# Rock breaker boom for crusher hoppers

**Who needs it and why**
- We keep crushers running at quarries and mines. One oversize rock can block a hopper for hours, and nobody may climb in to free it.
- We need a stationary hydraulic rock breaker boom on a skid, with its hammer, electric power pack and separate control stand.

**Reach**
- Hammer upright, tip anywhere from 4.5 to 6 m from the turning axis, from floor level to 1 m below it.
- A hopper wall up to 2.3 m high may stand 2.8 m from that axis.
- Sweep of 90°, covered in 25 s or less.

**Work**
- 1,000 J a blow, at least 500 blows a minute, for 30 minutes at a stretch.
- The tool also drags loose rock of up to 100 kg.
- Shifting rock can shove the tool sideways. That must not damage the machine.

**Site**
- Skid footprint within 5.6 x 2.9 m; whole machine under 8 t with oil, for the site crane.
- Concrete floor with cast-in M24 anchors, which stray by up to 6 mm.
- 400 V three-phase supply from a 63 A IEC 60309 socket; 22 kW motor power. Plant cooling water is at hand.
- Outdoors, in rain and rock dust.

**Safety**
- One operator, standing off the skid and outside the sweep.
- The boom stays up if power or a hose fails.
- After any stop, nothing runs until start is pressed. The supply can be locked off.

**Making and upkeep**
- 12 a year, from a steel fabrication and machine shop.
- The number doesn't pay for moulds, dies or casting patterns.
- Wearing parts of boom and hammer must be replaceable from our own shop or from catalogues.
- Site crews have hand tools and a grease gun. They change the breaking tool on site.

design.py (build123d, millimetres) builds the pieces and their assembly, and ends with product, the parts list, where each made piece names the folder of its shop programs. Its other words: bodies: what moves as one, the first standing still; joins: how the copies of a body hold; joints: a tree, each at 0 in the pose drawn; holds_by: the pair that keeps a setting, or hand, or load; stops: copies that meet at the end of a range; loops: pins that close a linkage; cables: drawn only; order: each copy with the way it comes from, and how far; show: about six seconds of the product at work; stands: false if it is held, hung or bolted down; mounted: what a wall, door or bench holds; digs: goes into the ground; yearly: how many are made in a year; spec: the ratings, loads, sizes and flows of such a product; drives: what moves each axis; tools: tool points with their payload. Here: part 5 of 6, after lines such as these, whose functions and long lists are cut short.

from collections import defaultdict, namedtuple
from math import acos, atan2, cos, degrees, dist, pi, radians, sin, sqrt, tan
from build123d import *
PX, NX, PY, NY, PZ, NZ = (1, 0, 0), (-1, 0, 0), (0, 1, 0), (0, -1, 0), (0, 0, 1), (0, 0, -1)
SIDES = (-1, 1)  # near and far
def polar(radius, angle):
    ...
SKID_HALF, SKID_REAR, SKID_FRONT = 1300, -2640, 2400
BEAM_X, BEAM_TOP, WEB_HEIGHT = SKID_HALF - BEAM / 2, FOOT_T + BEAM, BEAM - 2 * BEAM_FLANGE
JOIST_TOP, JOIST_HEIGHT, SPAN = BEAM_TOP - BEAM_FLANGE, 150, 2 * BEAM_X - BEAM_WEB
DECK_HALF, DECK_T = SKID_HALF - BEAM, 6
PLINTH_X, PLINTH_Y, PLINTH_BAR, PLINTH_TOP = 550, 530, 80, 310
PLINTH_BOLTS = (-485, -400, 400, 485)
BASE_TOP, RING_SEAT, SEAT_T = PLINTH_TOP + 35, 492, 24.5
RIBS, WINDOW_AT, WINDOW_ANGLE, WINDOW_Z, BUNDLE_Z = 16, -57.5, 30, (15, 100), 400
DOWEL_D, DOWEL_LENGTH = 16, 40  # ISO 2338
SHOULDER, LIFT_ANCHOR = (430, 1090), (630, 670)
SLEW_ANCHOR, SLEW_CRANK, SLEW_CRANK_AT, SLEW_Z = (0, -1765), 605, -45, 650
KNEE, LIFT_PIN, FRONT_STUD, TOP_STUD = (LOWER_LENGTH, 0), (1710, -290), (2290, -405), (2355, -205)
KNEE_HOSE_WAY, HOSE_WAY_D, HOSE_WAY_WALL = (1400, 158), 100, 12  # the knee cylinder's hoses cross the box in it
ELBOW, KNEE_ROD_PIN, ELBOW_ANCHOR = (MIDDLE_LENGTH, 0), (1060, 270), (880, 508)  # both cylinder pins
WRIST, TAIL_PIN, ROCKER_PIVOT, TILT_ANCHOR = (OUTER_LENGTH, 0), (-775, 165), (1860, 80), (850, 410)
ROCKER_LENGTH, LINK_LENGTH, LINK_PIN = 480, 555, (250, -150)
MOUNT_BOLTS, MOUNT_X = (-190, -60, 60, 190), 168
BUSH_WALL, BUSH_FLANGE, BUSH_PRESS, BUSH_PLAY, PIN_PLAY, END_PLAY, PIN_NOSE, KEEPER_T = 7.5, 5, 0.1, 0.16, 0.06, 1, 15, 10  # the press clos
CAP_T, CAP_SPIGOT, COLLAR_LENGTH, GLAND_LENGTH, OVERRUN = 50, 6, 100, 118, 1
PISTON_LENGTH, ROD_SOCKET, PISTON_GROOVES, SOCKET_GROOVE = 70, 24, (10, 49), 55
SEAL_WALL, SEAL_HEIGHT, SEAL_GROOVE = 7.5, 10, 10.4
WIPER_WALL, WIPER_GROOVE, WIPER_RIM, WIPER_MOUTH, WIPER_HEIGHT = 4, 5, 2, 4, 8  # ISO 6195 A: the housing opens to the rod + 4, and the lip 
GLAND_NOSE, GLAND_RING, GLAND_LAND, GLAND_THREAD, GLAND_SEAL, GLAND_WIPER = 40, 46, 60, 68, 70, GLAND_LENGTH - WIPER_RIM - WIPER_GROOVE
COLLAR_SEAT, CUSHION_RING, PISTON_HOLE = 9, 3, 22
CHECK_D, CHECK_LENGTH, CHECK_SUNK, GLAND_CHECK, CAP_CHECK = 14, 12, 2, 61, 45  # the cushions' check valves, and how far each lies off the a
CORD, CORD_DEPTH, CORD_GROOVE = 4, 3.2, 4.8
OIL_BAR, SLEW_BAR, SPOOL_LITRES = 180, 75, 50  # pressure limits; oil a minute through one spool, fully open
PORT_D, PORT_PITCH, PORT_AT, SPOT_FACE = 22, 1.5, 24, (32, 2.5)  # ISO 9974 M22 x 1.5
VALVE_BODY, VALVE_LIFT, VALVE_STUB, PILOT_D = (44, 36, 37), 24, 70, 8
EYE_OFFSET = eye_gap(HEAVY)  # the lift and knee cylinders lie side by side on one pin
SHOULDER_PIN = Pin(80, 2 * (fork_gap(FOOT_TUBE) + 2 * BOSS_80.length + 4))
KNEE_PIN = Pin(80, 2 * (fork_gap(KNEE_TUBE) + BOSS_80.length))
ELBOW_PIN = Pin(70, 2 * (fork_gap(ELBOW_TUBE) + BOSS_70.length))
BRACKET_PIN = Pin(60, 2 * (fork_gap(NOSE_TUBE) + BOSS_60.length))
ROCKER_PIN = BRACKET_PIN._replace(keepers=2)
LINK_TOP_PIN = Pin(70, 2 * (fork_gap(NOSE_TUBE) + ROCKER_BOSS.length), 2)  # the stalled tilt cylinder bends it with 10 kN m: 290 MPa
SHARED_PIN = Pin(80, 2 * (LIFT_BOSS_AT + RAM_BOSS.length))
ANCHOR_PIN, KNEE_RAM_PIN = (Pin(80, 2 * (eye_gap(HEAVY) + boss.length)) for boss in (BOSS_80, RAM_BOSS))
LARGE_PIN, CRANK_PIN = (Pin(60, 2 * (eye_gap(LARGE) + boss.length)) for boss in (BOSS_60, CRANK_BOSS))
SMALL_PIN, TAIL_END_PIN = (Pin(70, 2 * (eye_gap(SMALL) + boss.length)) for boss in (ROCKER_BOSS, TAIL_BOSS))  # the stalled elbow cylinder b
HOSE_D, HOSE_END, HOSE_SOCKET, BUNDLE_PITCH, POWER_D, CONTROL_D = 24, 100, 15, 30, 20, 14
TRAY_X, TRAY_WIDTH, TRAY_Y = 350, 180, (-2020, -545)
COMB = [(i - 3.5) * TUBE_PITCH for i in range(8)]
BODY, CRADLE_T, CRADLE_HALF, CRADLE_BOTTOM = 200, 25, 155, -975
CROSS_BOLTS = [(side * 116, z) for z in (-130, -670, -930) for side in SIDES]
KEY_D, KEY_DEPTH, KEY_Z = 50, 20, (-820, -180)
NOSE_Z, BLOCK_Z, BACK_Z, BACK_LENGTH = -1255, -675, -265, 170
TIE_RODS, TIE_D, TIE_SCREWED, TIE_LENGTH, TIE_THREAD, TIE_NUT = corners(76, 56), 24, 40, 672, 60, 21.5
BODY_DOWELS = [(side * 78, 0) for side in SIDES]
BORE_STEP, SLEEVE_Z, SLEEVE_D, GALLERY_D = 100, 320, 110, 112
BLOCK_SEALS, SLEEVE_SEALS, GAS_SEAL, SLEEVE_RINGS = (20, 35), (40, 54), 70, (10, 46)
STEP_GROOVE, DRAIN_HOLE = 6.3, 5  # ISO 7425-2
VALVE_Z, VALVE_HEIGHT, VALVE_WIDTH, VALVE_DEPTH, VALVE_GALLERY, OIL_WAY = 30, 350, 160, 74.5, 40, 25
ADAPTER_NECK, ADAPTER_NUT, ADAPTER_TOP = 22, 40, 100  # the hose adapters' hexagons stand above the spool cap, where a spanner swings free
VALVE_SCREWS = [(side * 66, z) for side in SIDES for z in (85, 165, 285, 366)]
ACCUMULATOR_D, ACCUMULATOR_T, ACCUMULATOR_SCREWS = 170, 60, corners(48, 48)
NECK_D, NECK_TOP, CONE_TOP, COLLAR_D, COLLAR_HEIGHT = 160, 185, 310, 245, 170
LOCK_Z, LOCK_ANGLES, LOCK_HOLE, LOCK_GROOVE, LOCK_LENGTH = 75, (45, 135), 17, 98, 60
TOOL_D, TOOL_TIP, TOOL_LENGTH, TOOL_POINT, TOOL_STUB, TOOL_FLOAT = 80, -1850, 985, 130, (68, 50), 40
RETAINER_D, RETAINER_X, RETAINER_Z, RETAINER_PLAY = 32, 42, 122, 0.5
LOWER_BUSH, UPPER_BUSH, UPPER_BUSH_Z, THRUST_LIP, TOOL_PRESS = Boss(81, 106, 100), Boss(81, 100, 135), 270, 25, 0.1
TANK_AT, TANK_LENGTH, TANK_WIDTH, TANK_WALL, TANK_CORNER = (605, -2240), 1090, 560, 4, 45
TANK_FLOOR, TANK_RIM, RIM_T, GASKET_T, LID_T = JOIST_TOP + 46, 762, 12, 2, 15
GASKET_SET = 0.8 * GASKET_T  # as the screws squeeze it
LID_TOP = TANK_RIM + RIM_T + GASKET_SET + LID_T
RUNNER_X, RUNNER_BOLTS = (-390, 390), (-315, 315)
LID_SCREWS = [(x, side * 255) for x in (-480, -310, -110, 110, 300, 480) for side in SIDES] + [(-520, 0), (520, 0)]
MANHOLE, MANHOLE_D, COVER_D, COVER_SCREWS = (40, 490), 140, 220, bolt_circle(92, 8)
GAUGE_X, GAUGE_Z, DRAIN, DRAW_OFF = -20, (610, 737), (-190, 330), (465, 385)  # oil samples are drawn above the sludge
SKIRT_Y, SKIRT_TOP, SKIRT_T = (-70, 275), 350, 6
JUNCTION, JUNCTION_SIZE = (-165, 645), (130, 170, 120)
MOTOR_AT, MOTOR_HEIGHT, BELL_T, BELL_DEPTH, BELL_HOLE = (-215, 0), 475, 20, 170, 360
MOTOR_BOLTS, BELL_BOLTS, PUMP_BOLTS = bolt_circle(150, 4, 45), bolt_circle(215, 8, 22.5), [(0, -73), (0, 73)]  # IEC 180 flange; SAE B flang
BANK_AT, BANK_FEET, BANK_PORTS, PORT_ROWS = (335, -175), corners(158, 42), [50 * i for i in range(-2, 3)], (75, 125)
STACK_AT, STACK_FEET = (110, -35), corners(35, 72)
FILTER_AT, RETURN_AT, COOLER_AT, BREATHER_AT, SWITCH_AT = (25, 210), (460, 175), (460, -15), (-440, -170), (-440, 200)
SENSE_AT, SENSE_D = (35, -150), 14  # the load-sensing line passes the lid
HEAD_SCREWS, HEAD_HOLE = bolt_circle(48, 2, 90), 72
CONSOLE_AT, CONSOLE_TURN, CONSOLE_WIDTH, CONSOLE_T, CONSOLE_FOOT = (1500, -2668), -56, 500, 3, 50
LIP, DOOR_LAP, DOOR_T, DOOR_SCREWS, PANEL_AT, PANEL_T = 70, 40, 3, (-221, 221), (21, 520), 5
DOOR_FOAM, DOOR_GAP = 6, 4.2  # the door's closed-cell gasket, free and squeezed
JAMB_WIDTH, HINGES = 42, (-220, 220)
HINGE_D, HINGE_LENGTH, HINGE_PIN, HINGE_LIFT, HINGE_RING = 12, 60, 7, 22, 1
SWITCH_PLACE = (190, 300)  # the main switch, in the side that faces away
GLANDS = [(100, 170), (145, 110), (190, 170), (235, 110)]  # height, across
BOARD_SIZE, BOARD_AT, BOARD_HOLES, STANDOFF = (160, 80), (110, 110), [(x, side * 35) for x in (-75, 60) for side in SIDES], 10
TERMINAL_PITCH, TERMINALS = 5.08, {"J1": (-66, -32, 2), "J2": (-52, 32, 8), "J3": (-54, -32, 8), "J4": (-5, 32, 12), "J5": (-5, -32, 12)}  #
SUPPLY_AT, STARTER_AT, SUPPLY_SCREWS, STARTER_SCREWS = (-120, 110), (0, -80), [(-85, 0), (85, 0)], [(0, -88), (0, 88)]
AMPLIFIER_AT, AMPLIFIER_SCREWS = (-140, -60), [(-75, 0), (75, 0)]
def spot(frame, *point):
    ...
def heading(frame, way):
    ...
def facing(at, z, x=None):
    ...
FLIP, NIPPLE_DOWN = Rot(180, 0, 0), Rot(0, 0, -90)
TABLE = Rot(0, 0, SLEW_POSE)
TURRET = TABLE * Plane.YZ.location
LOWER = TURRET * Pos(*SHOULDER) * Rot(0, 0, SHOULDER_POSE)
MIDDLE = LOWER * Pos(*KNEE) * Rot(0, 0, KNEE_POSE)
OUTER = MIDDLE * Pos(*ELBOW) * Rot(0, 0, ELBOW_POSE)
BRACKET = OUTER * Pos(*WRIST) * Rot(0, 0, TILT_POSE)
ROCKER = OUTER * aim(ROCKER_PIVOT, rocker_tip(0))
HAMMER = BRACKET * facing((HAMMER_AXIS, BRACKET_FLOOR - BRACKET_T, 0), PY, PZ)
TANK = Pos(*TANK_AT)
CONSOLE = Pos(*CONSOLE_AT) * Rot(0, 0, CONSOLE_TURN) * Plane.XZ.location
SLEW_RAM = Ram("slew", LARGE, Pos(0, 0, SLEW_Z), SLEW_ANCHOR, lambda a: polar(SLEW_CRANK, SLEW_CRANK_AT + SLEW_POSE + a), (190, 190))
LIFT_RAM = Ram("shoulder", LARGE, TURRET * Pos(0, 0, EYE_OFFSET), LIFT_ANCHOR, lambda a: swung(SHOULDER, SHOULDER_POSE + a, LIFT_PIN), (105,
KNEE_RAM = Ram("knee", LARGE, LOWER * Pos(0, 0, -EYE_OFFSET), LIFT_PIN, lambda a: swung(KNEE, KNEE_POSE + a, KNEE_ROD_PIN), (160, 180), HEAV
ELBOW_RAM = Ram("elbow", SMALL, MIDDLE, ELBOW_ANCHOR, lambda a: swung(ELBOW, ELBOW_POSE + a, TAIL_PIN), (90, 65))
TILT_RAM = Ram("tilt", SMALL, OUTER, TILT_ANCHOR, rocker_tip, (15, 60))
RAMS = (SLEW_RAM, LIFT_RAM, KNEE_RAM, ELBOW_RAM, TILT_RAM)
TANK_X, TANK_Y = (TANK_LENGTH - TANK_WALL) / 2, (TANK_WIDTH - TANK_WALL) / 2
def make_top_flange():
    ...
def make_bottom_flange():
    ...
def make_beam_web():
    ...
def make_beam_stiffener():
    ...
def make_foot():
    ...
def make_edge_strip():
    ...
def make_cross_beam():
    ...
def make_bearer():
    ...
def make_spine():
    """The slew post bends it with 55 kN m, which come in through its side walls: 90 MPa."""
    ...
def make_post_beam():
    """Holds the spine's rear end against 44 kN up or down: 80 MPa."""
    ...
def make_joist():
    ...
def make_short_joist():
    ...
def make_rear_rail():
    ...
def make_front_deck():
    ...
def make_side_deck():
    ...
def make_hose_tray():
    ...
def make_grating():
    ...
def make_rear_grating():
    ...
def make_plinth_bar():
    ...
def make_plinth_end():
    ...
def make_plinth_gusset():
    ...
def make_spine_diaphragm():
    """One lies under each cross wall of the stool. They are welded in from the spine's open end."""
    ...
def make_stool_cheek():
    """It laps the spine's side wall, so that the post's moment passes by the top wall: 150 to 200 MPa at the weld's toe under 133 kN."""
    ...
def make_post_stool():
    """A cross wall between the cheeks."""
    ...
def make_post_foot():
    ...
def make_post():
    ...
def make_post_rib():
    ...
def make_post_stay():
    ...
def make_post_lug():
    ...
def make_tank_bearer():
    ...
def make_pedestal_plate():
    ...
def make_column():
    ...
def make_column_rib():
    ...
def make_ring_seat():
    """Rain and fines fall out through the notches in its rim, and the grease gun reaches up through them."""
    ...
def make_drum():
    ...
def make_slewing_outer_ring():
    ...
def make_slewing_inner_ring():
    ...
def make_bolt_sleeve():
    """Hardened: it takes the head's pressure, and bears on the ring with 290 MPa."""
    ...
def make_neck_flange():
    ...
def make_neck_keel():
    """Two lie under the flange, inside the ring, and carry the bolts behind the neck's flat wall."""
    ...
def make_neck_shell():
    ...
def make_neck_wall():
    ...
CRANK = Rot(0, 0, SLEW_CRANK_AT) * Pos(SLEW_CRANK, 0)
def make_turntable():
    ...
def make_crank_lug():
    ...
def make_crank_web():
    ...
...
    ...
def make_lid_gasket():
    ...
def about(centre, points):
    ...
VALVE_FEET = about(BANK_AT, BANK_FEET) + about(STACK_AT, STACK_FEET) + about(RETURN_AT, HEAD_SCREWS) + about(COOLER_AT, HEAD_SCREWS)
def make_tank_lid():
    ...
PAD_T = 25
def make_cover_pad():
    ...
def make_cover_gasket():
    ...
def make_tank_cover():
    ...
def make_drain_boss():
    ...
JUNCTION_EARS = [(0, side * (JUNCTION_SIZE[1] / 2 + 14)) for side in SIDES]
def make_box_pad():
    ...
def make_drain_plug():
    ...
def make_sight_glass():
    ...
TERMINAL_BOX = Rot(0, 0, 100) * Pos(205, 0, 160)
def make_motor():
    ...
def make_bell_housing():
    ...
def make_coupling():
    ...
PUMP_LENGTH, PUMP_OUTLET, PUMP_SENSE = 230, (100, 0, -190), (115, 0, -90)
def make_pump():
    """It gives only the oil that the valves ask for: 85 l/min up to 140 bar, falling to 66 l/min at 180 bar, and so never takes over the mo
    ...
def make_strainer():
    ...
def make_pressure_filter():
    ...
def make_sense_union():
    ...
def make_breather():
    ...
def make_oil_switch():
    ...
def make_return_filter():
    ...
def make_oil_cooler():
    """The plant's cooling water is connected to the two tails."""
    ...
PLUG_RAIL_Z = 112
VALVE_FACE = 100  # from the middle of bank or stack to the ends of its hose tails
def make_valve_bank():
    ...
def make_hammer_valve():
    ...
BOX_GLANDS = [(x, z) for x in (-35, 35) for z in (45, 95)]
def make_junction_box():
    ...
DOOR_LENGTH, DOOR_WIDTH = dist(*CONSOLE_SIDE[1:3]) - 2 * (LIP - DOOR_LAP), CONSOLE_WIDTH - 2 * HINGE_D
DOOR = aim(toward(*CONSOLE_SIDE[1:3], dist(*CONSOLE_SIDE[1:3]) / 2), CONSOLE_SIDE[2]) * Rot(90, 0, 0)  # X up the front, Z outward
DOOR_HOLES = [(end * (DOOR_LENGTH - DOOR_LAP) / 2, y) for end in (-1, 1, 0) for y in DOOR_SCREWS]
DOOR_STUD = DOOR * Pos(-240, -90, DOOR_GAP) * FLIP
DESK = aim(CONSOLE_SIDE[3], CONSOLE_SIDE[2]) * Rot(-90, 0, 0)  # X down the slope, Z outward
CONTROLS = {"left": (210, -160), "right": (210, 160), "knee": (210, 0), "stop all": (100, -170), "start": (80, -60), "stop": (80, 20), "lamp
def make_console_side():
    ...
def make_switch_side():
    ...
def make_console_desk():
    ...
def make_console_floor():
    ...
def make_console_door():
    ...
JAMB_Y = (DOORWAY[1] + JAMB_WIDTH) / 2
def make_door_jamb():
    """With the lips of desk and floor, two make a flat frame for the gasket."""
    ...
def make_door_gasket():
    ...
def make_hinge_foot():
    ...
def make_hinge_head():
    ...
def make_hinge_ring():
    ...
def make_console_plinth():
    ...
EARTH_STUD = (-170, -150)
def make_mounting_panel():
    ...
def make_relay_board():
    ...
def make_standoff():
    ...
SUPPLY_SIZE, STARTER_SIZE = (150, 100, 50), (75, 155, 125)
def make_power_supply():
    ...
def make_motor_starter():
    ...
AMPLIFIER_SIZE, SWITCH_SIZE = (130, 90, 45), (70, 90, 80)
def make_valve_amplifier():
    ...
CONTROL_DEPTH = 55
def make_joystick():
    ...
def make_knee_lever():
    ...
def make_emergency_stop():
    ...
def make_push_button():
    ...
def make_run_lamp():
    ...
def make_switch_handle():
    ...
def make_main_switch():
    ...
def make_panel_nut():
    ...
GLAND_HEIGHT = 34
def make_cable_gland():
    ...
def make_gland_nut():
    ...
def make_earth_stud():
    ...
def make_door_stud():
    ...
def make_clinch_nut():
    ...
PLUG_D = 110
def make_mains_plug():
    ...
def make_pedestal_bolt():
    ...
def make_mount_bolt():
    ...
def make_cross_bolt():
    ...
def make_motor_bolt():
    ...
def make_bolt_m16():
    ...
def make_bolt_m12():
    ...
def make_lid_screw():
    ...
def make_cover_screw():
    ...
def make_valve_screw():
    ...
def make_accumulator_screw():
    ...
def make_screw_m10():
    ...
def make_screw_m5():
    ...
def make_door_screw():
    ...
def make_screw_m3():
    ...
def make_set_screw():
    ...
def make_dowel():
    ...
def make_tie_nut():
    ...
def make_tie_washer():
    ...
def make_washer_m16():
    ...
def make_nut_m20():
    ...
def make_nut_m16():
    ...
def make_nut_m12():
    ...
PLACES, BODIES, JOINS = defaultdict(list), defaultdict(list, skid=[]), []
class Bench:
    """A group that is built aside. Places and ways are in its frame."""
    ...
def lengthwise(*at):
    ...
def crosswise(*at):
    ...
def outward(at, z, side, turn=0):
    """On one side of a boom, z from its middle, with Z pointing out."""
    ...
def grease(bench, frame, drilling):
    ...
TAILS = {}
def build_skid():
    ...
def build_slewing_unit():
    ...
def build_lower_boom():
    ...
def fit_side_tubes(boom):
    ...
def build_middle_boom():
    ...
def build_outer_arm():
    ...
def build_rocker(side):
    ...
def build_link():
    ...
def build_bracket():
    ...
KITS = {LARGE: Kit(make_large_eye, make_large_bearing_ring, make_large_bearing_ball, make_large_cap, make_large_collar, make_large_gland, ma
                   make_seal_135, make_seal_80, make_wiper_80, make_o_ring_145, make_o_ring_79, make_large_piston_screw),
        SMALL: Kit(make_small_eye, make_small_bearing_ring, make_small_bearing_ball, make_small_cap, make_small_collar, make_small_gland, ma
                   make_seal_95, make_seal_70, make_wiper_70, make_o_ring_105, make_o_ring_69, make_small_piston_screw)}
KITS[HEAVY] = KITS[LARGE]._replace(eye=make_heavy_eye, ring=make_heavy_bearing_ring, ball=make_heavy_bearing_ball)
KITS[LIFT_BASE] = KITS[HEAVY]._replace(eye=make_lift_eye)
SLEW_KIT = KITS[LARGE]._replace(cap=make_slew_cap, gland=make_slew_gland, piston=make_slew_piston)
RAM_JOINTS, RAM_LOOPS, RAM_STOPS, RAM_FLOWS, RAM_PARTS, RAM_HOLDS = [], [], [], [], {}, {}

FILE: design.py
def build_cylinder(ram, make_barrel, make_rod, on, pushes):
    cushioned = ram is SLEW_RAM
    kit, size, body, moving = SLEW_KIT if cushioned else KITS[ram.size], ram.size, f"{ram.axis} barrel", f"{ram.axis} rod"
    cylinder, rod = Bench(f"{ram.axis} cylinder", body, ram.frame), Bench(moving, moving, ram.frame)
    under_boom = ram.axis in ("shoulder", "knee")  # their nipples point away from it
    base = FLIP if under_boom else Location()
    tube = cylinder.put(make_barrel, ram.station(ram.neck + CAP_T))
    cap = cylinder.put(kit.cap, ram.station(ram.neck), NX, [tube])
    cylinder.put(kit.collar, ram.station(ram.collar_at, 1), PX, [tube])
    base_eye = cylinder.put(KITS[ram.base].eye, base, NX, [cap])

    tip = Pos(ram.length, 0) * (Rot(0, 0, 180) if under_boom else Rot(0, 180, 0))
    shaft_copy = rod.put(make_rod, ram.station(ram.piston_at + PISTON_WEB[1]))
    rod_eye = rod.put(KITS[ram.tip].eye, tip, PX, [shaft_copy])
    for bench, at, copy, pinned, end in ((cylinder, base, base_eye, on, ram.base), (rod, tip, rod_eye, pushes, ram.tip)):
        ring = bench.place(KITS[end].ring, at)
        bench.step([ring, bench.view(ram.frame, pinned).place(KITS[end].ball, at)], PZ)
        JOINS.append([ring, copy, "press"])
        grease(bench, at, eye_holes(end)[0])

    gland = Bench(f"{ram.axis} gland", body, ram.frame * ram.station(ram.collar_at))
    gland_copy = gland.put(kit.gland, Location())
    gland.seal(kit.rod_seal, Pos(0, 0, GLAND_SEAL + SEAL_GROOVE) * FLIP)
    gland.seal(kit.wiper, Pos(0, 0, GLAND_WIPER))
    gland.seal(kit.gland_ring, Pos(0, 0, GLAND_RING + CORD_GROOVE / 2))
    piston = Bench(f"{ram.axis} piston", moving, ram.frame * ram.station(ram.piston_at))
    piston_copy = piston.put(kit.piston, Location())
    RAM_HOLDS[ram.axis] = tube, piston.seal(kit.piston_seal, Pos(0, 0, PISTON_GROOVES[0] + SEAL_GROOVE) * FLIP)
    piston.seal(kit.piston_seal, Pos(0, 0, PISTON_GROOVES[1]))
    piston.seal(kit.socket_ring, Pos(0, 0, SOCKET_GROOVE + CORD_GROOVE / 2))
    if cushioned:
        cylinder.drive(make_cushion_check, [ram.station(ram.neck) * Pos(CAP_CHECK, 0, CAP_T + CAP_SPIGOT - CHECK_SUNK)], ram.barrel + 200)
        gland.seal(make_o_ring_143, Pos(0, 0, CUSHION_RING + CORD_GROOVE / 2))
        gland.drive(make_cushion_check, [Pos(GLAND_CHECK, 0, CHECK_SUNK) * FLIP])
        piston.put(make_cushion_spear, Location(), PZ)
    rod.take(gland, NX)
    rod.take(piston, NX)
    rod.drive(kit.screw, [ram.station(ram.piston_at + PISTON_WEB[0]) * Pos(*at) * FLIP for at in size.screws])
    cylinder.take(rod, PX)  # the gland goes in with the rod, and is then screwed home
    for port in (0, 1):
        cylinder.drive(make_slew_valve if cushioned else make_holding_valve, [ram.valve(port)])
        TAILS[ram.axis, port] = (body, ram.frame * ram.valve(port) * facing((VALVE_STUB, 0, VALVE_LIFT), PX))

    across, stroke = heading(ram.frame, PZ), f"{ram.axis} stroke"
    RAM_JOINTS.extend([{"name": f"{ram.axis} anchor", "type": "hinge", "on": on, "moves": body, "at": spot(ram.frame), "axis": across},
                       {"name": stroke, "type": "slide", "on": body, "moves": moving, "at": spot(ram.frame, ram.piston_at, 0), "axis": heading(ram.frame, PX), "range": ram.travel}])
    RAM_LOOPS.append({"between": [moving, pushes], "at": spot(ram.frame, ram.length, 0), "axis": across})
    RAM_STOPS.extend({"joint": stroke, "at": at, "between": [piston_copy, end]} for at, end in zip(ram.travel, (cap, gland_copy)))
    RAM_STOPS.extend({"joint": ram.axis, "at": at, "between": [piston_copy, end]} for at, end in zip(ram.ends, (cap, gland_copy)))
    RAM_FLOWS.append({"of": "hydraulic oil", "bar": OIL_BAR, "in": spot(ram.frame * ram.valve(0), 0, 0, -20), "out": spot(ram.frame, ram.piston_at - 30, 20), "bore": 12})
    RAM_PARTS[ram.axis] = [tube, piston_copy]
    return cylinder


def build_control_valve():
    valve = Bench("control valve", "hammer", HAMMER * Pos(0, -(BODY + VALVE_DEPTH) / 2, BLOCK_Z))
    valve.put(make_valve_block, Location())
    valve.view(valve.frame, "spool").put(make_spool, Location(), PZ)
    cap = Bench("spool cap", "hammer", valve.frame)
    cap.put(make_spool_cap, Rot(0, 0, 30))
    cap.seal(make_o_ring_29, Pos(0, 0, VALVE_TOP - CAP_RELIEF[1] / 2))
    valve.take(cap, PZ, 100)
    for hole in CROSS_DRILLINGS:
        valve.drive(make_gallery_plug if hole.d > OIL_WAY else make_small_plug, [facing(hole.at, -Vector(hole.along))])
    ports = [Pos(side * VALVE_GALLERY, 0, VALVE_TOP) * Rot(0, 0, 30) for side in SIDES[::-1]]
    valve.drive(make_port_adapter, ports)
    TAILS.update({("hammer", i): ("hammer", valve.frame * port * Pos(0, 0, ADAPTER_TOP)) for i, port in enumerate(ports)})
    for x, z, d in OIL_PORTS:
        valve.drive(make_o_ring_29 if d == OIL_WAY else make_o_ring_17, [facing((x, (VALVE_DEPTH - POCKET_DEPTH) / 2, z), PY)])
    return valve


def build_hammer():
    hammer = Bench("hammer", "hammer", HAMMER)
    front = hammer.put(make_front_head, Pos(0, 0, NOSE_Z))
    hammer.put(make_upper_tool_bush, Pos(0, 0, NOSE_Z + UPPER_BUSH_Z), NZ, [front], "press")
    hammer.put(make_lower_tool_bush, Pos(0, 0, NOSE_Z), NZ, [front], "press")
    hammer.drive(make_tie_rod, [Pos(*at, BLOCK_Z - TIE_SCREWED) for at in TIE_RODS])
    hammer.drive(make_dowel, [Pos(*at, BLOCK_Z - DOWEL_LENGTH / 2) for at in BODY_DOWELS], to=[front], by="press")
    block = hammer.put(make_cylinder_block, Pos(0, 0, BLOCK_Z), PZ)
    hammer.drive(make_dowel, [Pos(*at, BACK_Z - DOWEL_LENGTH / 2) for at in BODY_DOWELS], to=[block], by="press")
    hammer.seal(make_wiper_80, Pos(0, 0, BLOCK_Z + WIPER_RIM + WIPER_GROOVE) * FLIP)
    for z in BLOCK_SEALS:
        hammer.seal(make_step_seal_80, Pos(0, 0, BLOCK_Z + z))
    hammer.view(HAMMER, "hammer piston").put(make_hammer_piston, Pos(0, 0, BLOCK_Z), PZ)
    sleeve = Bench("sleeve", "hammer", HAMMER * Pos(0, 0, BLOCK_Z + SLEEVE_Z))
    sleeve.put(make_seal_sleeve, Location())
    for z in SLEEVE_SEALS:
        sleeve.seal(make_step_seal_70, Pos(0, 0, z + STEP_GROOVE) * FLIP)
    sleeve.seal(make_gas_seal, Pos(0, 0, GAS_SEAL))
    for z in SLEEVE_RINGS:
        sleeve.seal(make_o_ring_103, Pos(0, 0, z + CORD_GROOVE / 2))
    sleeve.seal(make_o_ring_103, Pos(0, 0, GAS_RING + CORD_DEPTH / 2))
    hammer.take(sleeve, PZ)
    hammer.put(make_back_head, Pos(0, 0, BACK_Z), PZ)
    hammer.drive(make_tie_washer, [Pos(*at, BACK_Z + BACK_LENGTH) for at in TIE_RODS])
    for z in (4, 4 + TIE_NUT):  # the second nut locks the first
        hammer.drive(make_tie_nut, [Pos(*at, BACK_Z + BACK_LENGTH + z) for at in TIE_RODS])
    hammer.drive(make_gas_valve, [Pos(0, 0, BACK_Z) * facing(BACK_HEAD_HOLES[-1].at, PY)])
    hammer.take(build_control_valve(), NY)
    hammer.drive(make_valve_screw, [facing((x, -BODY / 2 - VALVE_DEPTH, BLOCK_Z + z), NY) for x, z in VALVE_SCREWS])
    hammer.drive(make_accumulator, [Pos(0, 0, BLOCK_Z) * ACCUMULATOR])
    hammer.drive(make_accumulator_screw, [Pos(0, 0, BLOCK_Z) * ACCUMULATOR * Pos(*at, ACCUMULATOR_T) for at in ACCUMULATOR_SCREWS])
    grease(hammer, Pos(0, 0, NOSE_Z), TOOL_GREASE)
    for side in SIDES:
        half = Bench(f"{'far' if side > 0 else 'near'} cradle half", "hammer", HAMMER * Rot(0, 0, 90 - 90 * side))
        flange = half.put(make_cradle_flange, Pos(0, 0, -CRADLE_T / 2))
        wall = half.put(make_cradle_plate, crosswise((BODY + CRADLE_T) / 2, 0, 0), NZ, [flange])
        half.put(make_cradle_gusset, [facing((BODY / 2 + CRADLE_T, y, -CRADLE_T), NY, PX) for y in (-150, 150)], PX, [flange, wall])
        half.put(make_cradle_key, [crosswise(BODY / 2 - KEY_DEPTH + 1, 0, z) for z in KEY_Z], PX, [wall])
        hammer.take(half, (side, 0, 0))
    for make, side in ((make_cross_bolt, -1), (make_nut_m20, 1)):
        hammer.drive(make, [facing((side * (BODY / 2 + CRADLE_T), y, z), (side, 0, 0)) for y, z in CROSS_BOLTS])
    hammer.put(make_nose_collar, Pos(0, 0, NOSE_Z), NZ)
    for at in COLLAR_SCREWS:
        hammer.drive(make_set_screw, [Pos(0, 0, NOSE_Z) * at * Pos(0, 0, LOCK_LENGTH - (COLLAR_D - LOCK_GROOVE) / 2)])
    hammer.view(HAMMER, "tool").put(make_moil_point, Pos(0, 0, TOOL_TIP), NZ)
    hammer.put(make_tool_retainer, [lengthwise(side * RETAINER_X, 0, NOSE_Z + RETAINER_Z) for side in SIDES], NY)
    hammer.drive(make_retainer_plug, [Pos(0, 0, NOSE_Z) * at for at in PLUG_SEATS])
    return hammer


MOTOR = Pos(*MOTOR_AT, LID_TOP + BELL_T)
PUMP = Pos(*MOTOR_AT, LID_TOP - BELL_DEPTH)
BOX = facing((-TANK_LENGTH / 2 - 20, *JUNCTION), NX, NY)


def build_power_pack():
    pack = Bench("power pack", "skid", TANK)
    floor = pack.put(make_tank_floor, Pos(0, 0, TANK_FLOOR - 3))
    pack.put(make_tank_runner, [Pos(x, 0, JOIST_TOP + 30) for x in RUNNER_X], NZ, [floor])
    shell = pack.put(make_tank_shell, Pos(0, 0, TANK_MIDDLE), PZ, [floor])
    front = pack.put(make_tank_front, lengthwise(0, TANK_Y, TANK_MIDDLE), PZ, [floor, shell])
    pack.put(make_tank_baffle, crosswise(200, 0, TANK_FLOOR + 150), PZ, [floor, shell, front])
    pack.put(make_tank_rim, Pos(0, 0, TANK_RIM + RIM_T / 2), PZ, [shell, front])
    manhole, drain = facing((-TANK_LENGTH / 2, *MANHOLE), NX, NY), crosswise(TANK_LENGTH / 2, *DRAIN)
    pack.put(make_cover_pad, manhole, NX, [shell])
    pack.put(make_box_pad, BOX * Pos(0, 0, -10), NX, [shell])
    pack.put(make_tank_skirt, crosswise(-(TANK_LENGTH + SKIRT_T) / 2, sum(SKIRT_Y) / 2, (TANK_FLOOR + SKIRT_TOP) / 2), NX, [shell])
    outlets = (drain, facing((DRAW_OFF[0], -TANK_WIDTH / 2, DRAW_OFF[1]), NY, PX))
    for outlet in outlets:
        pack.put(make_drain_boss, outlet, heading(outlet, PZ), [shell])
    for outlet in outlets:
        pack.drive(make_drain_plug, [outlet * Pos(0, 0, DRAIN_BOSS.length)])
    pack.put(make_sight_glass, facing((GAUGE_X, -TANK_WIDTH / 2, GAUGE_Z[0]), NY, PX), NY)
    pack.drive(make_nut_m12, [lengthwise(GAUGE_X, TANK_WALL - TANK_WIDTH / 2, z) for z in GAUGE_Z], path=[(0, 100, 0), (0, 0, 400)])
    pack.drive(make_cover_gasket, [manhole * Pos(0, 0, PAD_T + (GASKET_SET - GASKET_T) / 2)])
    pack.drive(make_tank_cover, [manhole * Pos(0, 0, PAD_T + GASKET_SET)])
    pack.drive(make_cover_screw, [manhole * Pos(*at, PAD_T + GASKET_SET + 6) for at in COVER_SCREWS])
    pack.put(make_lid_gasket, Pos(0, 0, LID_TOP - LID_T - GASKET_SET / 2), PZ)

    # All that hangs in the oil hangs on the lid. The pump's hoses are made up under it on a stand, and it goes into the tank, and comes out, as one.
    lid = Bench("lid set", "skid", TANK)
    lid.put(make_tank_lid, Pos(0, 0, LID_TOP - LID_T / 2), PZ)
    for make, at in ((make_valve_bank, BANK_AT), (make_return_filter, RETURN_AT), (make_oil_cooler, COOLER_AT), (make_hammer_valve, STACK_AT)):
        lid.put(make, Pos(*at, LID_TOP), PZ)
    lid.drive(make_screw_m10, [Pos(*at, LID_TOP + 10) for at in VALVE_FEET])

    drive = Bench("pump set", "skid", TANK)
    drive.put(make_motor, MOTOR)
    drive.put(make_coupling, MOTOR * Pos(0, 0, -110), NZ, ["Motor-1"], "press")  # a keyed hub with a set screw
    drive.put(make_bell_housing, MOTOR * Pos(0, 0, -BELL_T), NZ)
    for at in MOTOR_BOLTS:
        drive.put(make_nut_m16, MOTOR * Pos(*at, 22), (*Vector(at).normalized(),), travel=100)
    drive.drive(make_motor_bolt, [MOTOR * Pos(*at, -BELL_T) * FLIP for at in MOTOR_BOLTS])
    drive.put(make_pump, PUMP, NZ)
    drive.drive(make_bolt_m12, [PUMP * Pos(*at, -BELL_T) * FLIP for at in PUMP_BOLTS], 250)
    drive.drive(make_strainer, [PUMP * Pos(0, 0, -PUMP_LENGTH) * FLIP])
    lid.take(drive, PZ)
    for at in BELL_BOLTS:
        lid.drive(make_bolt_m12, [MOTOR * Pos(*at)], path=[(0, 0, 45), (at[0] / 2, at[1] / 2, 0), (0, 0, 600)] if at[1] > 150 else [(0, 0, 600)])
    for make, at in ((make_pressure_filter, FILTER_AT), (make_breather, BREATHER_AT), (make_oil_switch, SWITCH_AT)):
        lid.drive(make, [Pos(*at, LID_TOP)])
    lid.drive(make_sense_union, [Pos(*SENSE_AT, LID_TOP)])
    pack.take(lid, PZ)
    for x, y in LID_SCREWS:
        pack.put(make_lid_screw, Pos(x, y, LID_TOP), path=[(0, 0, 40), (0, y, 0) if y else (x, 0, 0)])
    pack.drive(make_junction_box, [BOX])
    pack.drive(make_cover_screw, [BOX * Pos(*at, 8) for at in JUNCTION_EARS])
    return pack


PLUG = CONSOLE * facing((110, PLUG_D / 2, -520), NZ)
SWITCH = Pos(*SWITCH_PLACE, CONSOLE_T - CONSOLE_WIDTH / 2)
PANEL = facing((*PANEL_AT, 0), PX, NZ) * Pos(0, 0, PANEL_T / 2)


def build_console():
    console = Bench("console", "skid", CONSOLE)
    first = console.put(make_switch_side, Pos(0, 0, (CONSOLE_T - CONSOLE_WIDTH) / 2))
    desk = console.put(make_console_desk, Location(), PZ, [first])
    floor = console.put(make_console_floor, Location(), PZ, [first, desk])
    panel = console.put(make_mounting_panel, PANEL * Pos(0, 0, -PANEL_T / 2), PZ, [first])
    second = console.put(make_console_side, Pos(0, 0, (CONSOLE_WIDTH - CONSOLE_T) / 2), PZ, [desk, floor, panel])
    jambs = [console.put(make_door_jamb, DOOR * Rot(0, 0, turn) * Pos(0, JAMB_Y, -CONSOLE_T / 2), heading(DOOR, PZ), [wall]) for turn, wall in ((180, first), (0, second))]
    console.put(make_console_plinth, [facing((0, CONSOLE_FOOT / 2, side * (CONSOLE_WIDTH / 2 - 50)), PX, NZ) for side in SIDES], NY, [floor])
    makes = {"left": make_joystick, "right": make_joystick, "knee": make_knee_lever, "stop all": make_emergency_stop, "lamp": make_run_lamp}
    out = [tuple(Vector(heading(CONSOLE, way)) * run) for way, run in ((heading(DESK, NZ), 150), (PX, 600))]
    for name, at in CONTROLS.items():
        console.drive(makes.get(name, make_push_button), [DESK * Pos(*at)])
    console.drive(make_panel_nut, [DESK * Pos(*at, -CONSOLE_T) * FLIP for at in CONTROLS.values()], path=out)
    console.drive(make_cable_gland, [facing((0, *at), NX) for at in GLANDS])
    console.drive(make_gland_nut, [facing((CONSOLE_T, *at), PX) for at in GLANDS], path=[tuple(Vector(heading(CONSOLE, way)) * run) for way, run in ((PX, 60), (PY, 80), (PX, 600))])
    inside = console.view(CONSOLE * PANEL)
    past_jamb = [tuple(Vector(heading(inside.frame, way)) * run) for way, run in ((PZ, 150), (PX, 40), (PZ, 500))]
    for make, at, screws in ((make_power_supply, SUPPLY_AT, SUPPLY_SCREWS), (make_motor_starter, STARTER_AT, STARTER_SCREWS), (make_valve_amplifier, AMPLIFIER_AT, AMPLIFIER_SCREWS)):
        inside.drive(make, [Pos(*at)], path=past_jamb)
        inside.drive(make_screw_m5, [Pos(*screw, 2) for screw in about(at, screws)], path=past_jamb)
    inside.drive(make_earth_stud, [Pos(*EARTH_STUD)])
    inside.drive(make_standoff, [Pos(*at) for at in about(BOARD_AT, BOARD_HOLES)])
    inside.drive(make_relay_board, [Pos(*BOARD_AT, STANDOFF)])
    inside.drive(make_screw_m3, [Pos(*at, STANDOFF + 1.6) for at in about(BOARD_AT, BOARD_HOLES)])
    console.put(make_switch_handle, SWITCH * Pos(0, 0, -CONSOLE_T) * FLIP, NZ)
    console.put(make_main_switch, SWITCH, path=[tuple(Vector(heading(CONSOLE, way)) * run) for way, run in ((PZ, 100), (PX, 600))])
    for x, y in DOOR_HOLES:
        moves = [tuple(Vector(heading(CONSOLE * DOOR, way)) * run) for way, run in ((NZ, 15), ((-x, -y, 0), 70), (PZ, 200))]
        console.put(make_clinch_nut, DOOR * Pos(x, y, -CONSOLE_T) * FLIP, to=[desk if x > 0 else floor if x < 0 else jambs[y > 0]], by="press", path=moves)
    hinges = [DOOR * Pos(x, -(DOOR_WIDTH + HINGE_D) / 2) * Rot(0, 0, -90) for x in HINGES]
    console.put(make_hinge_foot, hinges, heading(DOOR, PZ), jambs[:1])
    console.put(make_hinge_ring, hinges, heading(DOOR, PX), travel=2 * HINGE_LIFT)
    door = Bench("door", "skid", CONSOLE)
    leaf = door.put(make_console_door, DOOR * Pos(0, 0, DOOR_GAP + DOOR_T / 2))
    door.put(make_door_stud, DOOR_STUD, heading(DOOR, NZ), [leaf])
    door.put(make_hinge_head, hinges, NZ, [leaf])
    door.put(make_door_gasket, DOOR * Pos(0, 0, DOOR_GAP / 2), heading(DOOR, NZ), [leaf], "glue")
    console.take(door, path=[tuple(Vector(heading(CONSOLE * DOOR, way)) * run) for way, run in ((PX, HINGE_LIFT + 5), (PZ, 400))])
    console.drive(make_door_screw, [DOOR * Pos(*at, DOOR_GAP + DOOR_T) for at in DOOR_HOLES])
    return console


KEEPERS = {80: make_keeper_80, 70: make_keeper_70, 60: make_keeper_60}
SITE = Bench("site", "skid")


def fit_pin(make, pin, frame, body):
    """The pin goes in from the far side; its keeper is screwed to it and to the boss."""
    joint = SITE.view(frame, body)
    joint.put(make, Location(), PZ, travel=pin.grip + 200)
    for side in (1, -1)[:pin.keepers]:
        face = outward((0, 0), pin.grip / 2, side)
        joint.drive(KEEPERS[pin.d], [face * Pos(0, 0, KEEPER_T / 2)], 250)
        joint.drive(make_screw_m10, [face * Pos(*at, KEEPER_T) for at in keeper_holes(pin.d)], 250)

def build_machine():
    SITE.take(build_skid())
    SITE.take(build_slewing_unit(), PZ)
    for side, travel in zip(SIDES, (900, 100)):  # the slew crank stands over the far row
        SITE.drive(make_pedestal_bolt, [Pos(side * (PLINTH_X - PLINTH_BAR / 2), y, BASE_TOP) for y in PLINTH_BOLTS], travel)
    SITE.take(build_cylinder(SLEW_RAM, make_slew_barrel, make_slew_rod, "skid", "turret"), PX, turn={"at": (*SLEW_ANCHOR, SLEW_Z), "axis": NZ, "angle": 15})
    fit_pin(make_large_pin, LARGE_PIN, Pos(*SLEW_ANCHOR, SLEW_Z), "skid")
    fit_pin(make_crank_pin, CRANK_PIN, Pos(0, 0, SLEW_Z) * TABLE * CRANK, "turret")

    lower, middle, outer = (SITE.view(frame) for frame in (LOWER, MIDDLE, OUTER))
    lower.take(build_lower_boom(), PX)
    fit_pin(make_shoulder_pin, SHOULDER_PIN, TURRET * Pos(*SHOULDER) * Rot(0, 0, 90), "turret")
    lower.take(build_cylinder(LIFT_RAM, make_lift_barrel, make_lift_rod, "turret", "lower boom"), (1, -2, 0))
    fit_pin(make_anchor_pin, ANCHOR_PIN, TURRET * Pos(*LIFT_ANCHOR, EYE_OFFSET) * Rot(0, 0, 180), "turret")
    lower.take(build_cylinder(KNEE_RAM, make_knee_barrel, make_knee_rod, "lower boom", "middle boom"), NY)
    fit_pin(make_shared_pin, SHARED_PIN, LOWER * Pos(*LIFT_PIN), "lower boom")

    SITE.view(KNEE_RAM.frame).take(build_middle_boom(), PX)
    fit_pin(make_knee_pin, KNEE_PIN, LOWER * Pos(*KNEE), "lower boom")
    fit_pin(make_knee_ram_pin, KNEE_RAM_PIN, MIDDLE * Pos(*KNEE_ROD_PIN, -EYE_OFFSET), "middle boom")
    middle.take(build_cylinder(ELBOW_RAM, make_elbow_barrel, make_elbow_rod, "middle boom", "outer arm"), PX)
    fit_pin(make_small_pin, SMALL_PIN, MIDDLE * Pos(*ELBOW_ANCHOR), "middle boom")
    fit_side_tubes(SITE.view(MIDDLE, "middle boom"))

    middle.take(build_outer_arm(), PX)
    fit_pin(make_elbow_pin, ELBOW_PIN, MIDDLE * Pos(*ELBOW), "middle boom")
    fit_pin(make_tail_end_pin, TAIL_END_PIN, OUTER * Pos(*TAIL_PIN), "outer arm")
    outer.take(build_cylinder(TILT_RAM, make_tilt_barrel, make_tilt_rod, "outer arm", "rockers"), PY)
    fit_pin(make_small_pin, SMALL_PIN, OUTER * Pos(*TILT_ANCHOR), "outer arm")
    outer.take(build_bracket(), (1, -0.5, 0))
    fit_pin(make_bracket_pin, BRACKET_PIN, BRACKET, "hammer")
    outer.take(build_link(), (1, 1.2, 0))
    fit_pin(make_bracket_pin, BRACKET_PIN, BRACKET * Pos(*LINK_PIN), "hammer")
    for side in SIDES:
        outer.take(build_rocker(side), (0, 0, side))
    fit_pin(make_rocker_pin, ROCKER_PIN, ROCKER, "rockers")
    fit_pin(make_link_top_pin, LINK_TOP_PIN, ROCKER * Pos(ROCKER_LENGTH, 0), "rockers")

    hammer = SITE.view(HAMMER, "hammer")
    hammer.take(build_hammer(), NZ)
    mounts = [(side * MOUNT_X, y) for side in SIDES for y in MOUNT_BOLTS]
    hammer.drive(make_mount_bolt, [Pos(*at, -CRADLE_T) * FLIP for at in mounts])

    SITE.take(build_power_pack(), PZ)
    for make, z in ((make_washer_m16, 40), (make_bolt_m16, 43)):
        SITE.drive(make, [TANK * Pos(x, y, JOIST_TOP + z) for x in RUNNER_X for y in RUNNER_BOLTS])
    SITE.take(build_console(), PZ)
    SITE.put(make_mains_plug, PLUG, PZ)


build_machine()


def copies(make):
    piece = make()
    return [place * piece for place in PLACES[make]]


# ======== Hoses and cables

CABLES = []


def via(body, frame, *points):
    return [(body, Vector(spot(frame, *point))) for point in points]


def tail(name, end, run=0):
    """A hose tail, and a first corner straight ahead of it."""
    return via(*TAILS[name, end], *[(0, 0, z) for z in sorted({0, run})])


def lay(d, start, *rest, finish="black rubber"):
    """A hose or cable round its corners, with the widest bends that they leave room for. The last stretch is given from its far end."""
    bodies, points = zip(*start, *(corner for stretch in rest[:-1] for corner in stretch), *reversed(rest[-1]))
    runs = [b - a for a, b in zip(points, points[1:])]
    turns = [0, *(tan(radians(a.get_angle(b) / 2)) for a, b in zip(runs, runs[1:])), 0]
    radii = [min(0.98 * run.length / (a + b + 1e-9), 7 * d) for run, a, b in zip(runs, turns, turns[1:])]
    setbacks = [turn * min(pair) for turn, *pair in zip(turns, radii[:1] + radii, radii + radii[-1:])]
    through = []
    for i, run in enumerate(runs):
        way = run.normalized()
        ends = [[bodies[i], tuple(points[i] + way * setbacks[i]), tuple(way)], [bodies[i + 1], tuple(points[i + 1] - way * setbacks[i + 1]), tuple(way)]]
        through += ends if dist(ends[0][1], ends[1][1]) > d else ends[1:] if i else ends[:1]
    CABLES.append({"d": d, "finish": finish, "through": through})


LID = TANK * Pos(0, 0, LID_TOP)


def lay_main_bundle():
    """Five pairs run from the valves along the tray, up through the slewing ring and into the turret; the slew pair joins them at the tank."""
    ports = [STACK_AT, *about(BANK_AT, [(x, 0) for x in BANK_PORTS])]  # hammer, elbow, knee, tilt, shoulder, slew
    for pair, (x, y) in enumerate(ports):
        for row, height in enumerate(PORT_ROWS):
            across, up = (pair - 2) * BUNDLE_PITCH, (row - 0.5) * BUNDLE_PITCH
            lying, riser = JOIST_TOP + DECK_T + (HOSE_D + BUNDLE_PITCH) / 2 + 1 + up, TANK_WIDTH / 2 + 65 + up
            if pair < 4:
                z = COMB[2 * pair + row]
                route = tail(f"lower {2 * pair + row}", 0, 60) + via("turret", TURRET, (320, 950, z))
            elif pair == 4:
                z = 215 - row * BUNDLE_PITCH
                route = tail("shoulder", 1 - row, 35) + via("shoulder barrel", TURRET, *[(790, 1060, z)] * (1 - row), (755, 620, z))
                route += via("turret", TURRET, (520, 620, z), (560, 960, z), (300, 930 + 20 * row, z + 10 * row))
            if pair < 5:
                route += via("turret", TURRET, (-up, 780 + up, across)) + via("skid", Rot(0, 0, WINDOW_AT), (up, across, BUNDLE_Z + up), (620 + up / 2, across, BUNDLE_Z + up))
                route += via("skid", Pos(TRAY_X + across, 0, lying), (0, -850 - up / 2), (0, -1480 + across / 1.5))
                route += via("skid", TANK, (x, riser + 190 + 10 * pair - up, lying))
            else:
                lying += 120
                route = tail("slew", row, 130) + via("skid", Location(), *[(480, -1150, lying), (1020, -1150, lying)] * row) + via("skid", TANK, (x, riser + 350, lying))
            lay(HOSE_D, route, via("skid", TANK, (x, riser, lying)), via("skid", LID, (x, y + VALVE_FACE, height), (x, riser, height)))


def lay_boom_hoses():
    def lower(*points):
        return via("lower boom", LOWER, *points)

    def middle(*points):
        return via("middle boom", MIDDLE, *points)

    def outer(*points):
        return via("outer arm", OUTER, *points)

    # Each bow is the slack that the knee takes up as it folds
    lay(HOSE_D, tail("lower 0", 1, 70), lower((1455, 170, -350), (1590, 270, -355)), tail("side -1 1", 0, 80))
    lay(HOSE_D, tail("lower 1", 1, 95), lower((1430, 255, -320), (1610, 340, -345)), tail("side -1 0", 0, 90))
    lay(HOSE_D, tail("lower 6", 1, 50), lower((1480, 165, 215), (1665, -20, 570)), tail("side 1 0", 0, 70))
    lay(HOSE_D, tail("lower 7", 1, 50), lower((1470, 135, 255), (1615, 25, 480)), tail("side 1 1", 0, 55))
    for i in (0, 1):
        lay(HOSE_D, tail(f"lower {2 + i}", 1, 135), lower((1380, 455, COMB[2 + i] - 80), (1570, 530, COMB[2 + i] - 80)), tail(f"hood {i}", 0, 80))
    x, z = KNEE_HOSE_WAY
    lay(HOSE_D, tail("lower 4", 1, 110), lower((x + 12, -20, z - 12), (x + 12, -505, z - 12)), tail("knee", 0, 45))
    lay(HOSE_D, tail("lower 5", 1, 108), lower((x - 12, -40, z + 12), (x - 12, -470, z + 12)), via("knee barrel", LOWER, (1750, -450, -5)), tail("knee", 1, 80))
    lay(HOSE_D, tail("hood 0", 1, 150), middle((1245, 705, -75), (1225, 585, 125)), tail("elbow", 0, 20))
    lay(HOSE_D, tail("hood 1", 1, 160), middle((1080, 690, -20), (1290, 705, 20)), via("elbow barrel", MIDDLE, (1600, 680, 100)), tail("elbow", 1, 100))
    over_elbow = {side: [[(-85, 175, side * 275)], [(-45, -95, side * 280), (-40, 120, side * 280)]] for side in SIDES}
    to_tilt = [[(600, 655, -5)], [(510, 570, 100), (900, 480, 100)]]
    for i in (0, 1):
        step = i * BUNDLE_PITCH
        lay(HOSE_D, tail(f"side -1 {i}", 1, 45), outer(*over_elbow[-1][i]), tail(f"outer {i}", 0, 60))
        lay(HOSE_D, tail(f"side 1 {i}", 1, 45), outer(*over_elbow[1][i], (200 + 2 * step, 580, 190 + step), *to_tilt[i]), tail("tilt", i, (35, 110)[i]))
        lay(HOSE_D, tail(f"outer {i}", 1, 55), outer((1800 - step, -30 - step, -150)), via("hammer", BRACKET, (-315, -180, -175 - 2 * step), (-130, -320, 25 - 2 * step)), tail("hammer", i, 65))


def lay_pilot_hoses(ram):
    """Along the barrel, each counterbalance valve gets the other's line pressure, which opens it"""
    ends = ((ram.neck + PORT_AT, ram.size.outside), (ram.collar_at + PORT_AT, ram.size.collar))
    (start, _), (end, _) = ends
    turn, clear = ram.ports[1] - ram.ports[0], ram.size.outside / 2 + 12
    steps = 2 + abs(turn) // 25
    for side in SIDES:
        first, last = (via(f"{ram.axis} barrel", ram.frame * ram.station(x, port), *[(d / 2 + 8, side * (VALVE_BODY[1] / 2 + run), 0) for run in (0, 45)]) for port, (x, d) in enumerate(ends))
        along = [(start + 130 + (end - start - 260) * i / (steps - 1), *polar(clear, ram.ports[0] + side * 25 + turn * i / (steps - 1))) for i in range(steps)]
        lay(PILOT_D, first, via(f"{ram.axis} barrel", ram.frame, *along), last)


def lay_pack_hoses():
    """Pump, pressure filter, hammer valve, valve bank, cooler, return filter"""
    def hose(*points, d=HOSE_D):
        corners = via("skid", LID, *points)
        lay(d, corners[:-1], corners[-1:])

    (sx, sy), (bx, by), (cx, cy), (rx, ry), low, head = STACK_AT, BANK_AT, COOLER_AT, RETURN_AT, PUMP_OUTLET[2] - BELL_DEPTH, HEAD_HOLE / 2 - 1
    hose((MOTOR_AT[0] + PUMP_OUTLET[0], 0, low), (FILTER_AT[0], 0, low), (*FILTER_AT, low), (*FILTER_AT, -30))
    hose((*FILTER_AT, 250), (*FILTER_AT, 400), (sx, sy + 100, 400), (sx, sy + 60, 400))
    for z in (140, 50):
        hose((sx - 30, sy - 60, z), (sx - 30, by - 30, z), (bx - 145, by - 30, z))
    hose((bx + 145, by - 35, 45), (cx + 245, by - 35, 45), *(spot(Pos(cx, cy, 30), *polar(reach, 18)) for reach in (258, head)))
    hose((cx - head, cy, 30), (cx - 145, cy, 30), (rx - 145, ry, 30), (rx - head, ry, 30))

    # The highest load's pressure goes from the bank through the hammer valve and the lid to the pump's regulator
    x, depth = MOTOR_AT[0] + PUMP_SENSE[0], PUMP_SENSE[2] - BELL_DEPTH
    hose((bx - 145, by + 10, 170), (sx + 20, by + 10, 170), (sx + 20, sy - 60, 170), d=PILOT_D)
    hose((sx - 50, sy, 140), (sx - 100, sy, 140), (*SENSE_AT, 140), (*SENSE_AT, 30), d=PILOT_D)
    hose((*SENSE_AT, -30), (*SENSE_AT, depth), (x + 70, 0, depth), (x, 0, depth), d=PILOT_D)


def lay_cables():
    def lid(*points):
        return via("skid", LID, *points)

    def panel(*points):
        return via("skid", CONSOLE * PANEL, *points)

    def box_gland(i, up, run):
        x, z = BOX_GLANDS[i]
        return via("skid", TANK * BOX, *[(x, up * (JUNCTION_SIZE[1] / 2 + 20 + s), z) for s in (0, run)])

    def terminal(name, pole, run=30):
        x, y, _ = TERMINALS[name]
        x, out = BOARD_AT[0] + x + (pole - 1) * TERMINAL_PITCH, 1 if y > 0 else -1
        return panel(*[(x, BOARD_AT[1] + y + out * (4 + s), STANDOFF + 6 + s / 3) for s in (0, run)])

    def starter(x, up, z, run):
        return panel(*[(STARTER_AT[0] + x, STARTER_AT[1] + up * (STARTER_SIZE[1] / 2 + s), z) for s in (0, run)])

    def supply(x):
        return panel(*[(SUPPLY_AT[0] + x, SUPPLY_AT[1] - SUPPLY_SIZE[1] / 2 - s, 25) for s in (0, 28)])

    def amplifier(x, run):
        return panel(*[(AMPLIFIER_AT[0] + x, AMPLIFIER_AT[1] + 25, AMPLIFIER_SIZE[2] + s) for s in (0, run)])

    def main_switch(up, run):
        return via("skid", CONSOLE * SWITCH, *[(0, up * (SWITCH_SIZE[1] / 2 + s), SWITCH_SIZE[2] / 2) for s in (0, run)])

    def control_back(name):
        return via("skid", CONSOLE * DESK, *[(*CONTROLS[name], -CONTROL_DEPTH - s) for s in (0, 30)])

    # From the junction box over the lid
    edge = -TANK_WIDTH / 2 + 12
    lay(POWER_D, box_gland(0, 1, 210), via("skid", TANK * MOTOR * TERMINAL_BOX, (0, 75, 25), (0, 215, 25)))
    lay(CONTROL_D, box_gland(3, 1, 100), lid((-480, edge, 35), (BANK_AT[0], edge, 35)), lid((BANK_AT[0], edge, PLUG_RAIL_Z)))
    lay(10, box_gland(2, 1, 120), lid((-480, edge, 65), (30, edge, 65), (130, -190, 290)), lid((250, STACK_AT[1] - 31, 325), (250, -120, 325)))
    lay(7, *(lid((290, STACK_AT[1] - 31, z), (290, STACK_AT[1] - 75, z)) for z in (325, 415)))
    lay(6, box_gland(1, 1, 120), lid((-480, 90, 85)), lid((*SWITCH_AT, 35), (*SWITCH_AT, 80)))

    # From the console's glands: the mains cord to its plug, and three along the rear rail to the junction box
    inside = [main_switch(-1, 140), starter(20, -1, 100, 70), terminal("J3", 7.5, 70), terminal("J5", 6.5, 70)]
    for i, ((height, across), d, end) in enumerate(zip(GLANDS, (POWER_D, POWER_D, CONTROL_D, CONTROL_D), inside)):
        gland = via("skid", CONSOLE, (-GLAND_HEIGHT - (80, 45, 55, 25)[i], height, across), (-GLAND_HEIGHT, height, across), (12, height, across), ((150, 190, 90, 58)[i], height, across))
        if i:
            y, z = SKID_REAR + (8, -32, -14)[i - 1], JOIST_TOP - 20
            route = box_gland((0, 1, 3, 2)[i], -1, 130) + via("skid", Location(), ((10, -50, -15)[i - 1], y, JOIST_TOP + 70 - 25 * (i == 2)), (260, y, z), (BEAM_X - 260, y, z), (BEAM_X - 110, y - 35, height))
        else:
            route = via("skid", PLUG, (0, 0, 0), (0, 0, -90)) + via("skid", CONSOLE, (-30, d / 2, -270), (-30, d / 2, -60), (-GLAND_HEIGHT - 80, height, across - 110))
        lay(d, route, gland, panel(*[(90 * i - 110, -240, 120 - 32 * i)] * (i > 1)), end)

    # Inside the console
    lay(POWER_D, main_switch(1, 265), starter(0, 1, 100, 90))
    lay(7, starter(-20, 1, 60, 28), supply(-40))
    lay(6, supply(40), terminal("J1", 1.5, 40))
    for pole, z in ((1.5, 30), (3.5, 50), (5.5, 70)):  # auxiliary contact, coil, trip contacts
        lay(5, starter(25, 1, z, 22), terminal("J3", pole, 25))
    lay(5, starter(-30, -1, 50, 25), panel((*EARTH_STUD, 16), (*EARTH_STUD, 50)), finish="green plastic")
    x, y = EARTH_STUD
    lay(5, panel((x - 2.5, y, 12), (x - 40, y, 12), (x - 40, y - 120, 130)), via("skid", CONSOLE * DOOR_STUD, (0, 0, 16), (0, 0, 70)), finish="green plastic")
    for name, pole, run in (("stop all", 1.5, 75), ("stop", 3.5, 45), ("start", 5.5, 60), ("lamp", 7.5, 25)):
        lay(5, terminal("J2", pole, run), control_back(name), finish="grey plastic")
    for name, x in (("left", -45), ("knee", -20), ("right", 5)):
        lay(7, amplifier(x, 125), control_back(name), finish="grey plastic")
    lay(10, amplifier(45, 40), panel((-60, 160, 90), (BOARD_AT[0] + 20, 200, 110)), terminal("J4", 6.5, 55), finish="grey plastic")
    lay(5, amplifier(25, 40), supply(5))


lay_main_bundle()
lay_boom_hoses()
lay_pack_hoses()
lay_cables()
for cylinder in RAMS:
    lay_pilot_hoses(cylinder)

if __name__ == "__main__":
    assembly = Compound(children=[
        *copies(make_top_flange),  # Top flange
        *copies(make_bottom_flange),  # Bottom flange
        *copies(make_beam_web),  # Beam web
        *copies(make_beam_stiffener),  # Beam stiffener
        *copies(make_foot),  # Foot
        *copies(make_edge_strip),  # Edge strip
        *copies(make_cross_beam),  # Cross beam
        *copies(make_bearer),  # Bearer
        *copies(make_spine),  # Spine
        *copies(make_post_beam),  # Post beam
        *copies(make_joist),  # Joist
        *copies(make_short_joist),  # Short joist
        *copies(make_rear_rail),  # Rear rail
        *copies(make_front_deck),  # Front deck
        *copies(make_side_deck),  # Side deck
        *copies(make_hose_tray),  # Hose tray
        *copies(make_grating),  # Grating
        *copies(make_rear_grating),  # Rear grating
        *copies(make_plinth_bar),  # Plinth bar
        *copies(make_plinth_end),  # Plinth end
        *copies(make_plinth_gusset),  # Plinth gusset
        *copies(make_spine_diaphragm),  # Spine diaphragm
        *copies(make_stool_cheek),  # Stool cheek
        *copies(make_post_stool),  # Post stool
        *copies(make_post_foot),  # Post foot
        *copies(make_post),  # Post
        *copies(make_post_rib),  # Post rib
        *copies(make_post_stay),  # Post stay
        *copies(make_post_lug),  # Post lug
        *copies(make_tank_bearer),  # Tank bearer
        *copies(make_pedestal_plate),  # Pedestal plate
        *copies(make_column),  # Column
        *copies(make_column_rib),  # Column rib
        *copies(make_ring_seat),  # Ring seat
        *copies(make_drum),  # Drum
        *copies(make_slewing_outer_ring),  # Slewing outer ring
        *copies(make_slewing_inner_ring),  # Slewing inner ring
        *copies(make_bolt_sleeve),  # Bolt sleeve
        *copies(make_neck_flange),  # Neck flange
        *copies(make_neck_keel),  # Neck keel
        *copies(make_neck_shell),  # Neck shell
        *copies(make_neck_wall),  # Neck wall
        *copies(make_turntable),  # Turntable
        *copies(make_crank_lug),  # Crank lug
        *copies(make_crank_web),  # Crank web
        *copies(make_crank_doubler),  # Crank doubler
        *copies(make_turret_cheek),  # Turret cheek
        *copies(make_inner_cheek),  # Inner cheek
        *copies(make_turret_back),  # Turret back
        *copies(make_turret_cover),  # Turret cover
        *copies(make_turret_nose),  # Turret nose
        *copies(make_turret_front),  # Turret front
        *copies(make_turret_rib),  # Turret rib
        *copies(make_lift_lug),  # Lift lug
        *copies(make_table_gusset),  # Table gusset
        *copies(make_lower_side),  # Lower side
        *copies(make_lower_back),  # Lower back
        *copies(make_lower_front),  # Lower front
        *copies(make_lower_diaphragm),  # Lower diaphragm
        *copies(make_hose_sleeve),  # Hose sleeve
        *copies(make_head_beam),  # Head beam
        *copies(make_lower_lug),  # Lower lug
        *copies(make_knee_plate),  # Knee plate
        *copies(make_stud_plate),  # Stud plate
        *copies(make_cheek_stud),  # Cheek stud
        *copies(make_foot_doubler),  # Foot doubler
        *copies(make_lifting_eye),  # Lifting eye
        *copies(make_name_plate),  # Name plate
        *copies(make_middle_near_side),  # Middle near side
        *copies(make_middle_far_side),  # Middle far side
        *copies(make_middle_top),  # Middle top
        *copies(make_slot_doubler),  # Slot doubler
        *copies(make_fork_doubler),  # Fork doubler
        *copies(make_middle_belly),  # Middle belly
        *copies(make_hood),  # Hood
        *copies(make_middle_rear_diaphragm),  # Middle rear diaphragm
        *copies(make_middle_front_diaphragm),  # Middle front diaphragm
        *copies(make_fork_diaphragm),  # Fork diaphragm
        *copies(make_hood_gusset),  # Hood gusset
        *copies(make_middle_rib),  # Middle rib
        *copies(make_knee_lug),  # Knee lug
        *copies(make_elbow_lug),  # Elbow lug
        *copies(make_outer_near_side),  # Outer near side
        *copies(make_outer_far_side),  # Outer far side
        *copies(make_outer_top),  # Outer top
        *copies(make_outer_belly),  # Outer belly
        *copies(make_outer_rear_diaphragm),  # Outer rear diaphragm
        *copies(make_tilt_diaphragm),  # Tilt diaphragm
        *copies(make_outer_front_diaphragm),  # Outer front diaphragm
        *copies(make_nose_diaphragm),  # Nose diaphragm
        *copies(make_tail_diaphragm),  # Tail diaphragm
        *copies(make_nose_doubler),  # Nose doubler
        *copies(make_elbow_doubler),  # Elbow doubler
        *copies(make_tail_doubler),  # Tail doubler
        *copies(make_tilt_lug),  # Tilt lug
        *copies(make_belly_pad),  # Belly pad
        *copies(make_rocker),  # Rocker
        *copies(make_link_plate),  # Link plate
        *copies(make_bracket_base),  # Bracket base
        *copies(make_bracket_cheek),  # Bracket cheek
        *copies(make_bracket_back),  # Bracket back
        *copies(make_boss_80),  # Boss 80
        *copies(make_boss_70),  # Boss 70
        *copies(make_boss_60),  # Boss 60
        *copies(make_ram_boss),  # Ram boss
        *copies(make_crank_boss),  # Crank boss
        *copies(make_tail_boss),  # Tail boss
        *copies(make_rocker_boss),  # Rocker boss
        *copies(make_foot_tube),  # Foot tube
        *copies(make_knee_tube),  # Knee tube
        *copies(make_elbow_tube),  # Elbow tube
        *copies(make_nose_tube),  # Nose tube
        *copies(make_link_eye),  # Link eye
        *copies(make_bush_80),  # Bush 80
        *copies(make_bush_70),  # Bush 70
        *copies(make_bush_60),  # Bush 60
        *copies(make_shoulder_pin),  # Shoulder pin
        *copies(make_knee_pin),  # Knee pin
        *copies(make_elbow_pin),  # Elbow pin
        *copies(make_bracket_pin),  # Bracket pin
        *copies(make_rocker_pin),  # Rocker pin
        *copies(make_link_top_pin),  # Link top pin
        *copies(make_shared_pin),  # Shared pin
        *copies(make_anchor_pin),  # Anchor pin
        *copies(make_knee_ram_pin),  # Knee ram pin
        *copies(make_large_pin),  # Large pin
        *copies(make_crank_pin),  # Crank pin
        *copies(make_small_pin),  # Small pin
        *copies(make_tail_end_pin),  # Tail end pin
        *copies(make_keeper_80),  # Keeper 80
        *copies(make_keeper_70),  # Keeper 70
        *copies(make_keeper_60),  # Keeper 60
        *copies(make_large_eye),  # Large eye
        *copies(make_lift_eye),  # Lift eye
        *copies(make_small_eye),  # Small eye
        *copies(make_heavy_eye),  # Heavy eye
        *copies(make_large_bearing_ring),  # Large bearing ring
        *copies(make_large_bearing_ball),  # Large bearing ball
        *copies(make_small_bearing_ring),  # Small bearing ring
        *copies(make_small_bearing_ball),  # Small bearing ball
        *copies(make_heavy_bearing_ring),  # Heavy bearing ring
        *copies(make_heavy_bearing_ball),  # Heavy bearing ball
        *copies(make_large_cap),  # Large cap
        *copies(make_small_cap),  # Small cap
        *copies(make_slew_barrel),  # Slew barrel
        *copies(make_lift_barrel),  # Lift barrel
        *copies(make_knee_barrel),  # Knee barrel
        *copies(make_elbow_barrel),  # Elbow barrel
        *copies(make_tilt_barrel),  # Tilt barrel
        *copies(make_large_collar),  # Large collar
        *copies(make_small_collar),  # Small collar
        *copies(make_large_gland),  # Large gland
        *copies(make_small_gland),  # Small gland
        *copies(make_large_piston),  # Large piston
        *copies(make_small_piston),  # Small piston
        *copies(make_slew_cap),  # Slew cap
        *copies(make_slew_gland),  # Slew gland
        *copies(make_slew_piston),  # Slew piston
        *copies(make_cushion_spear),  # Cushion spear
        *copies(make_cushion_check),  # Cushion check
        *copies(make_slew_rod),  # Slew rod
        *copies(make_lift_rod),  # Lift rod
        *copies(make_knee_rod),  # Knee rod
        *copies(make_elbow_rod),  # Elbow rod
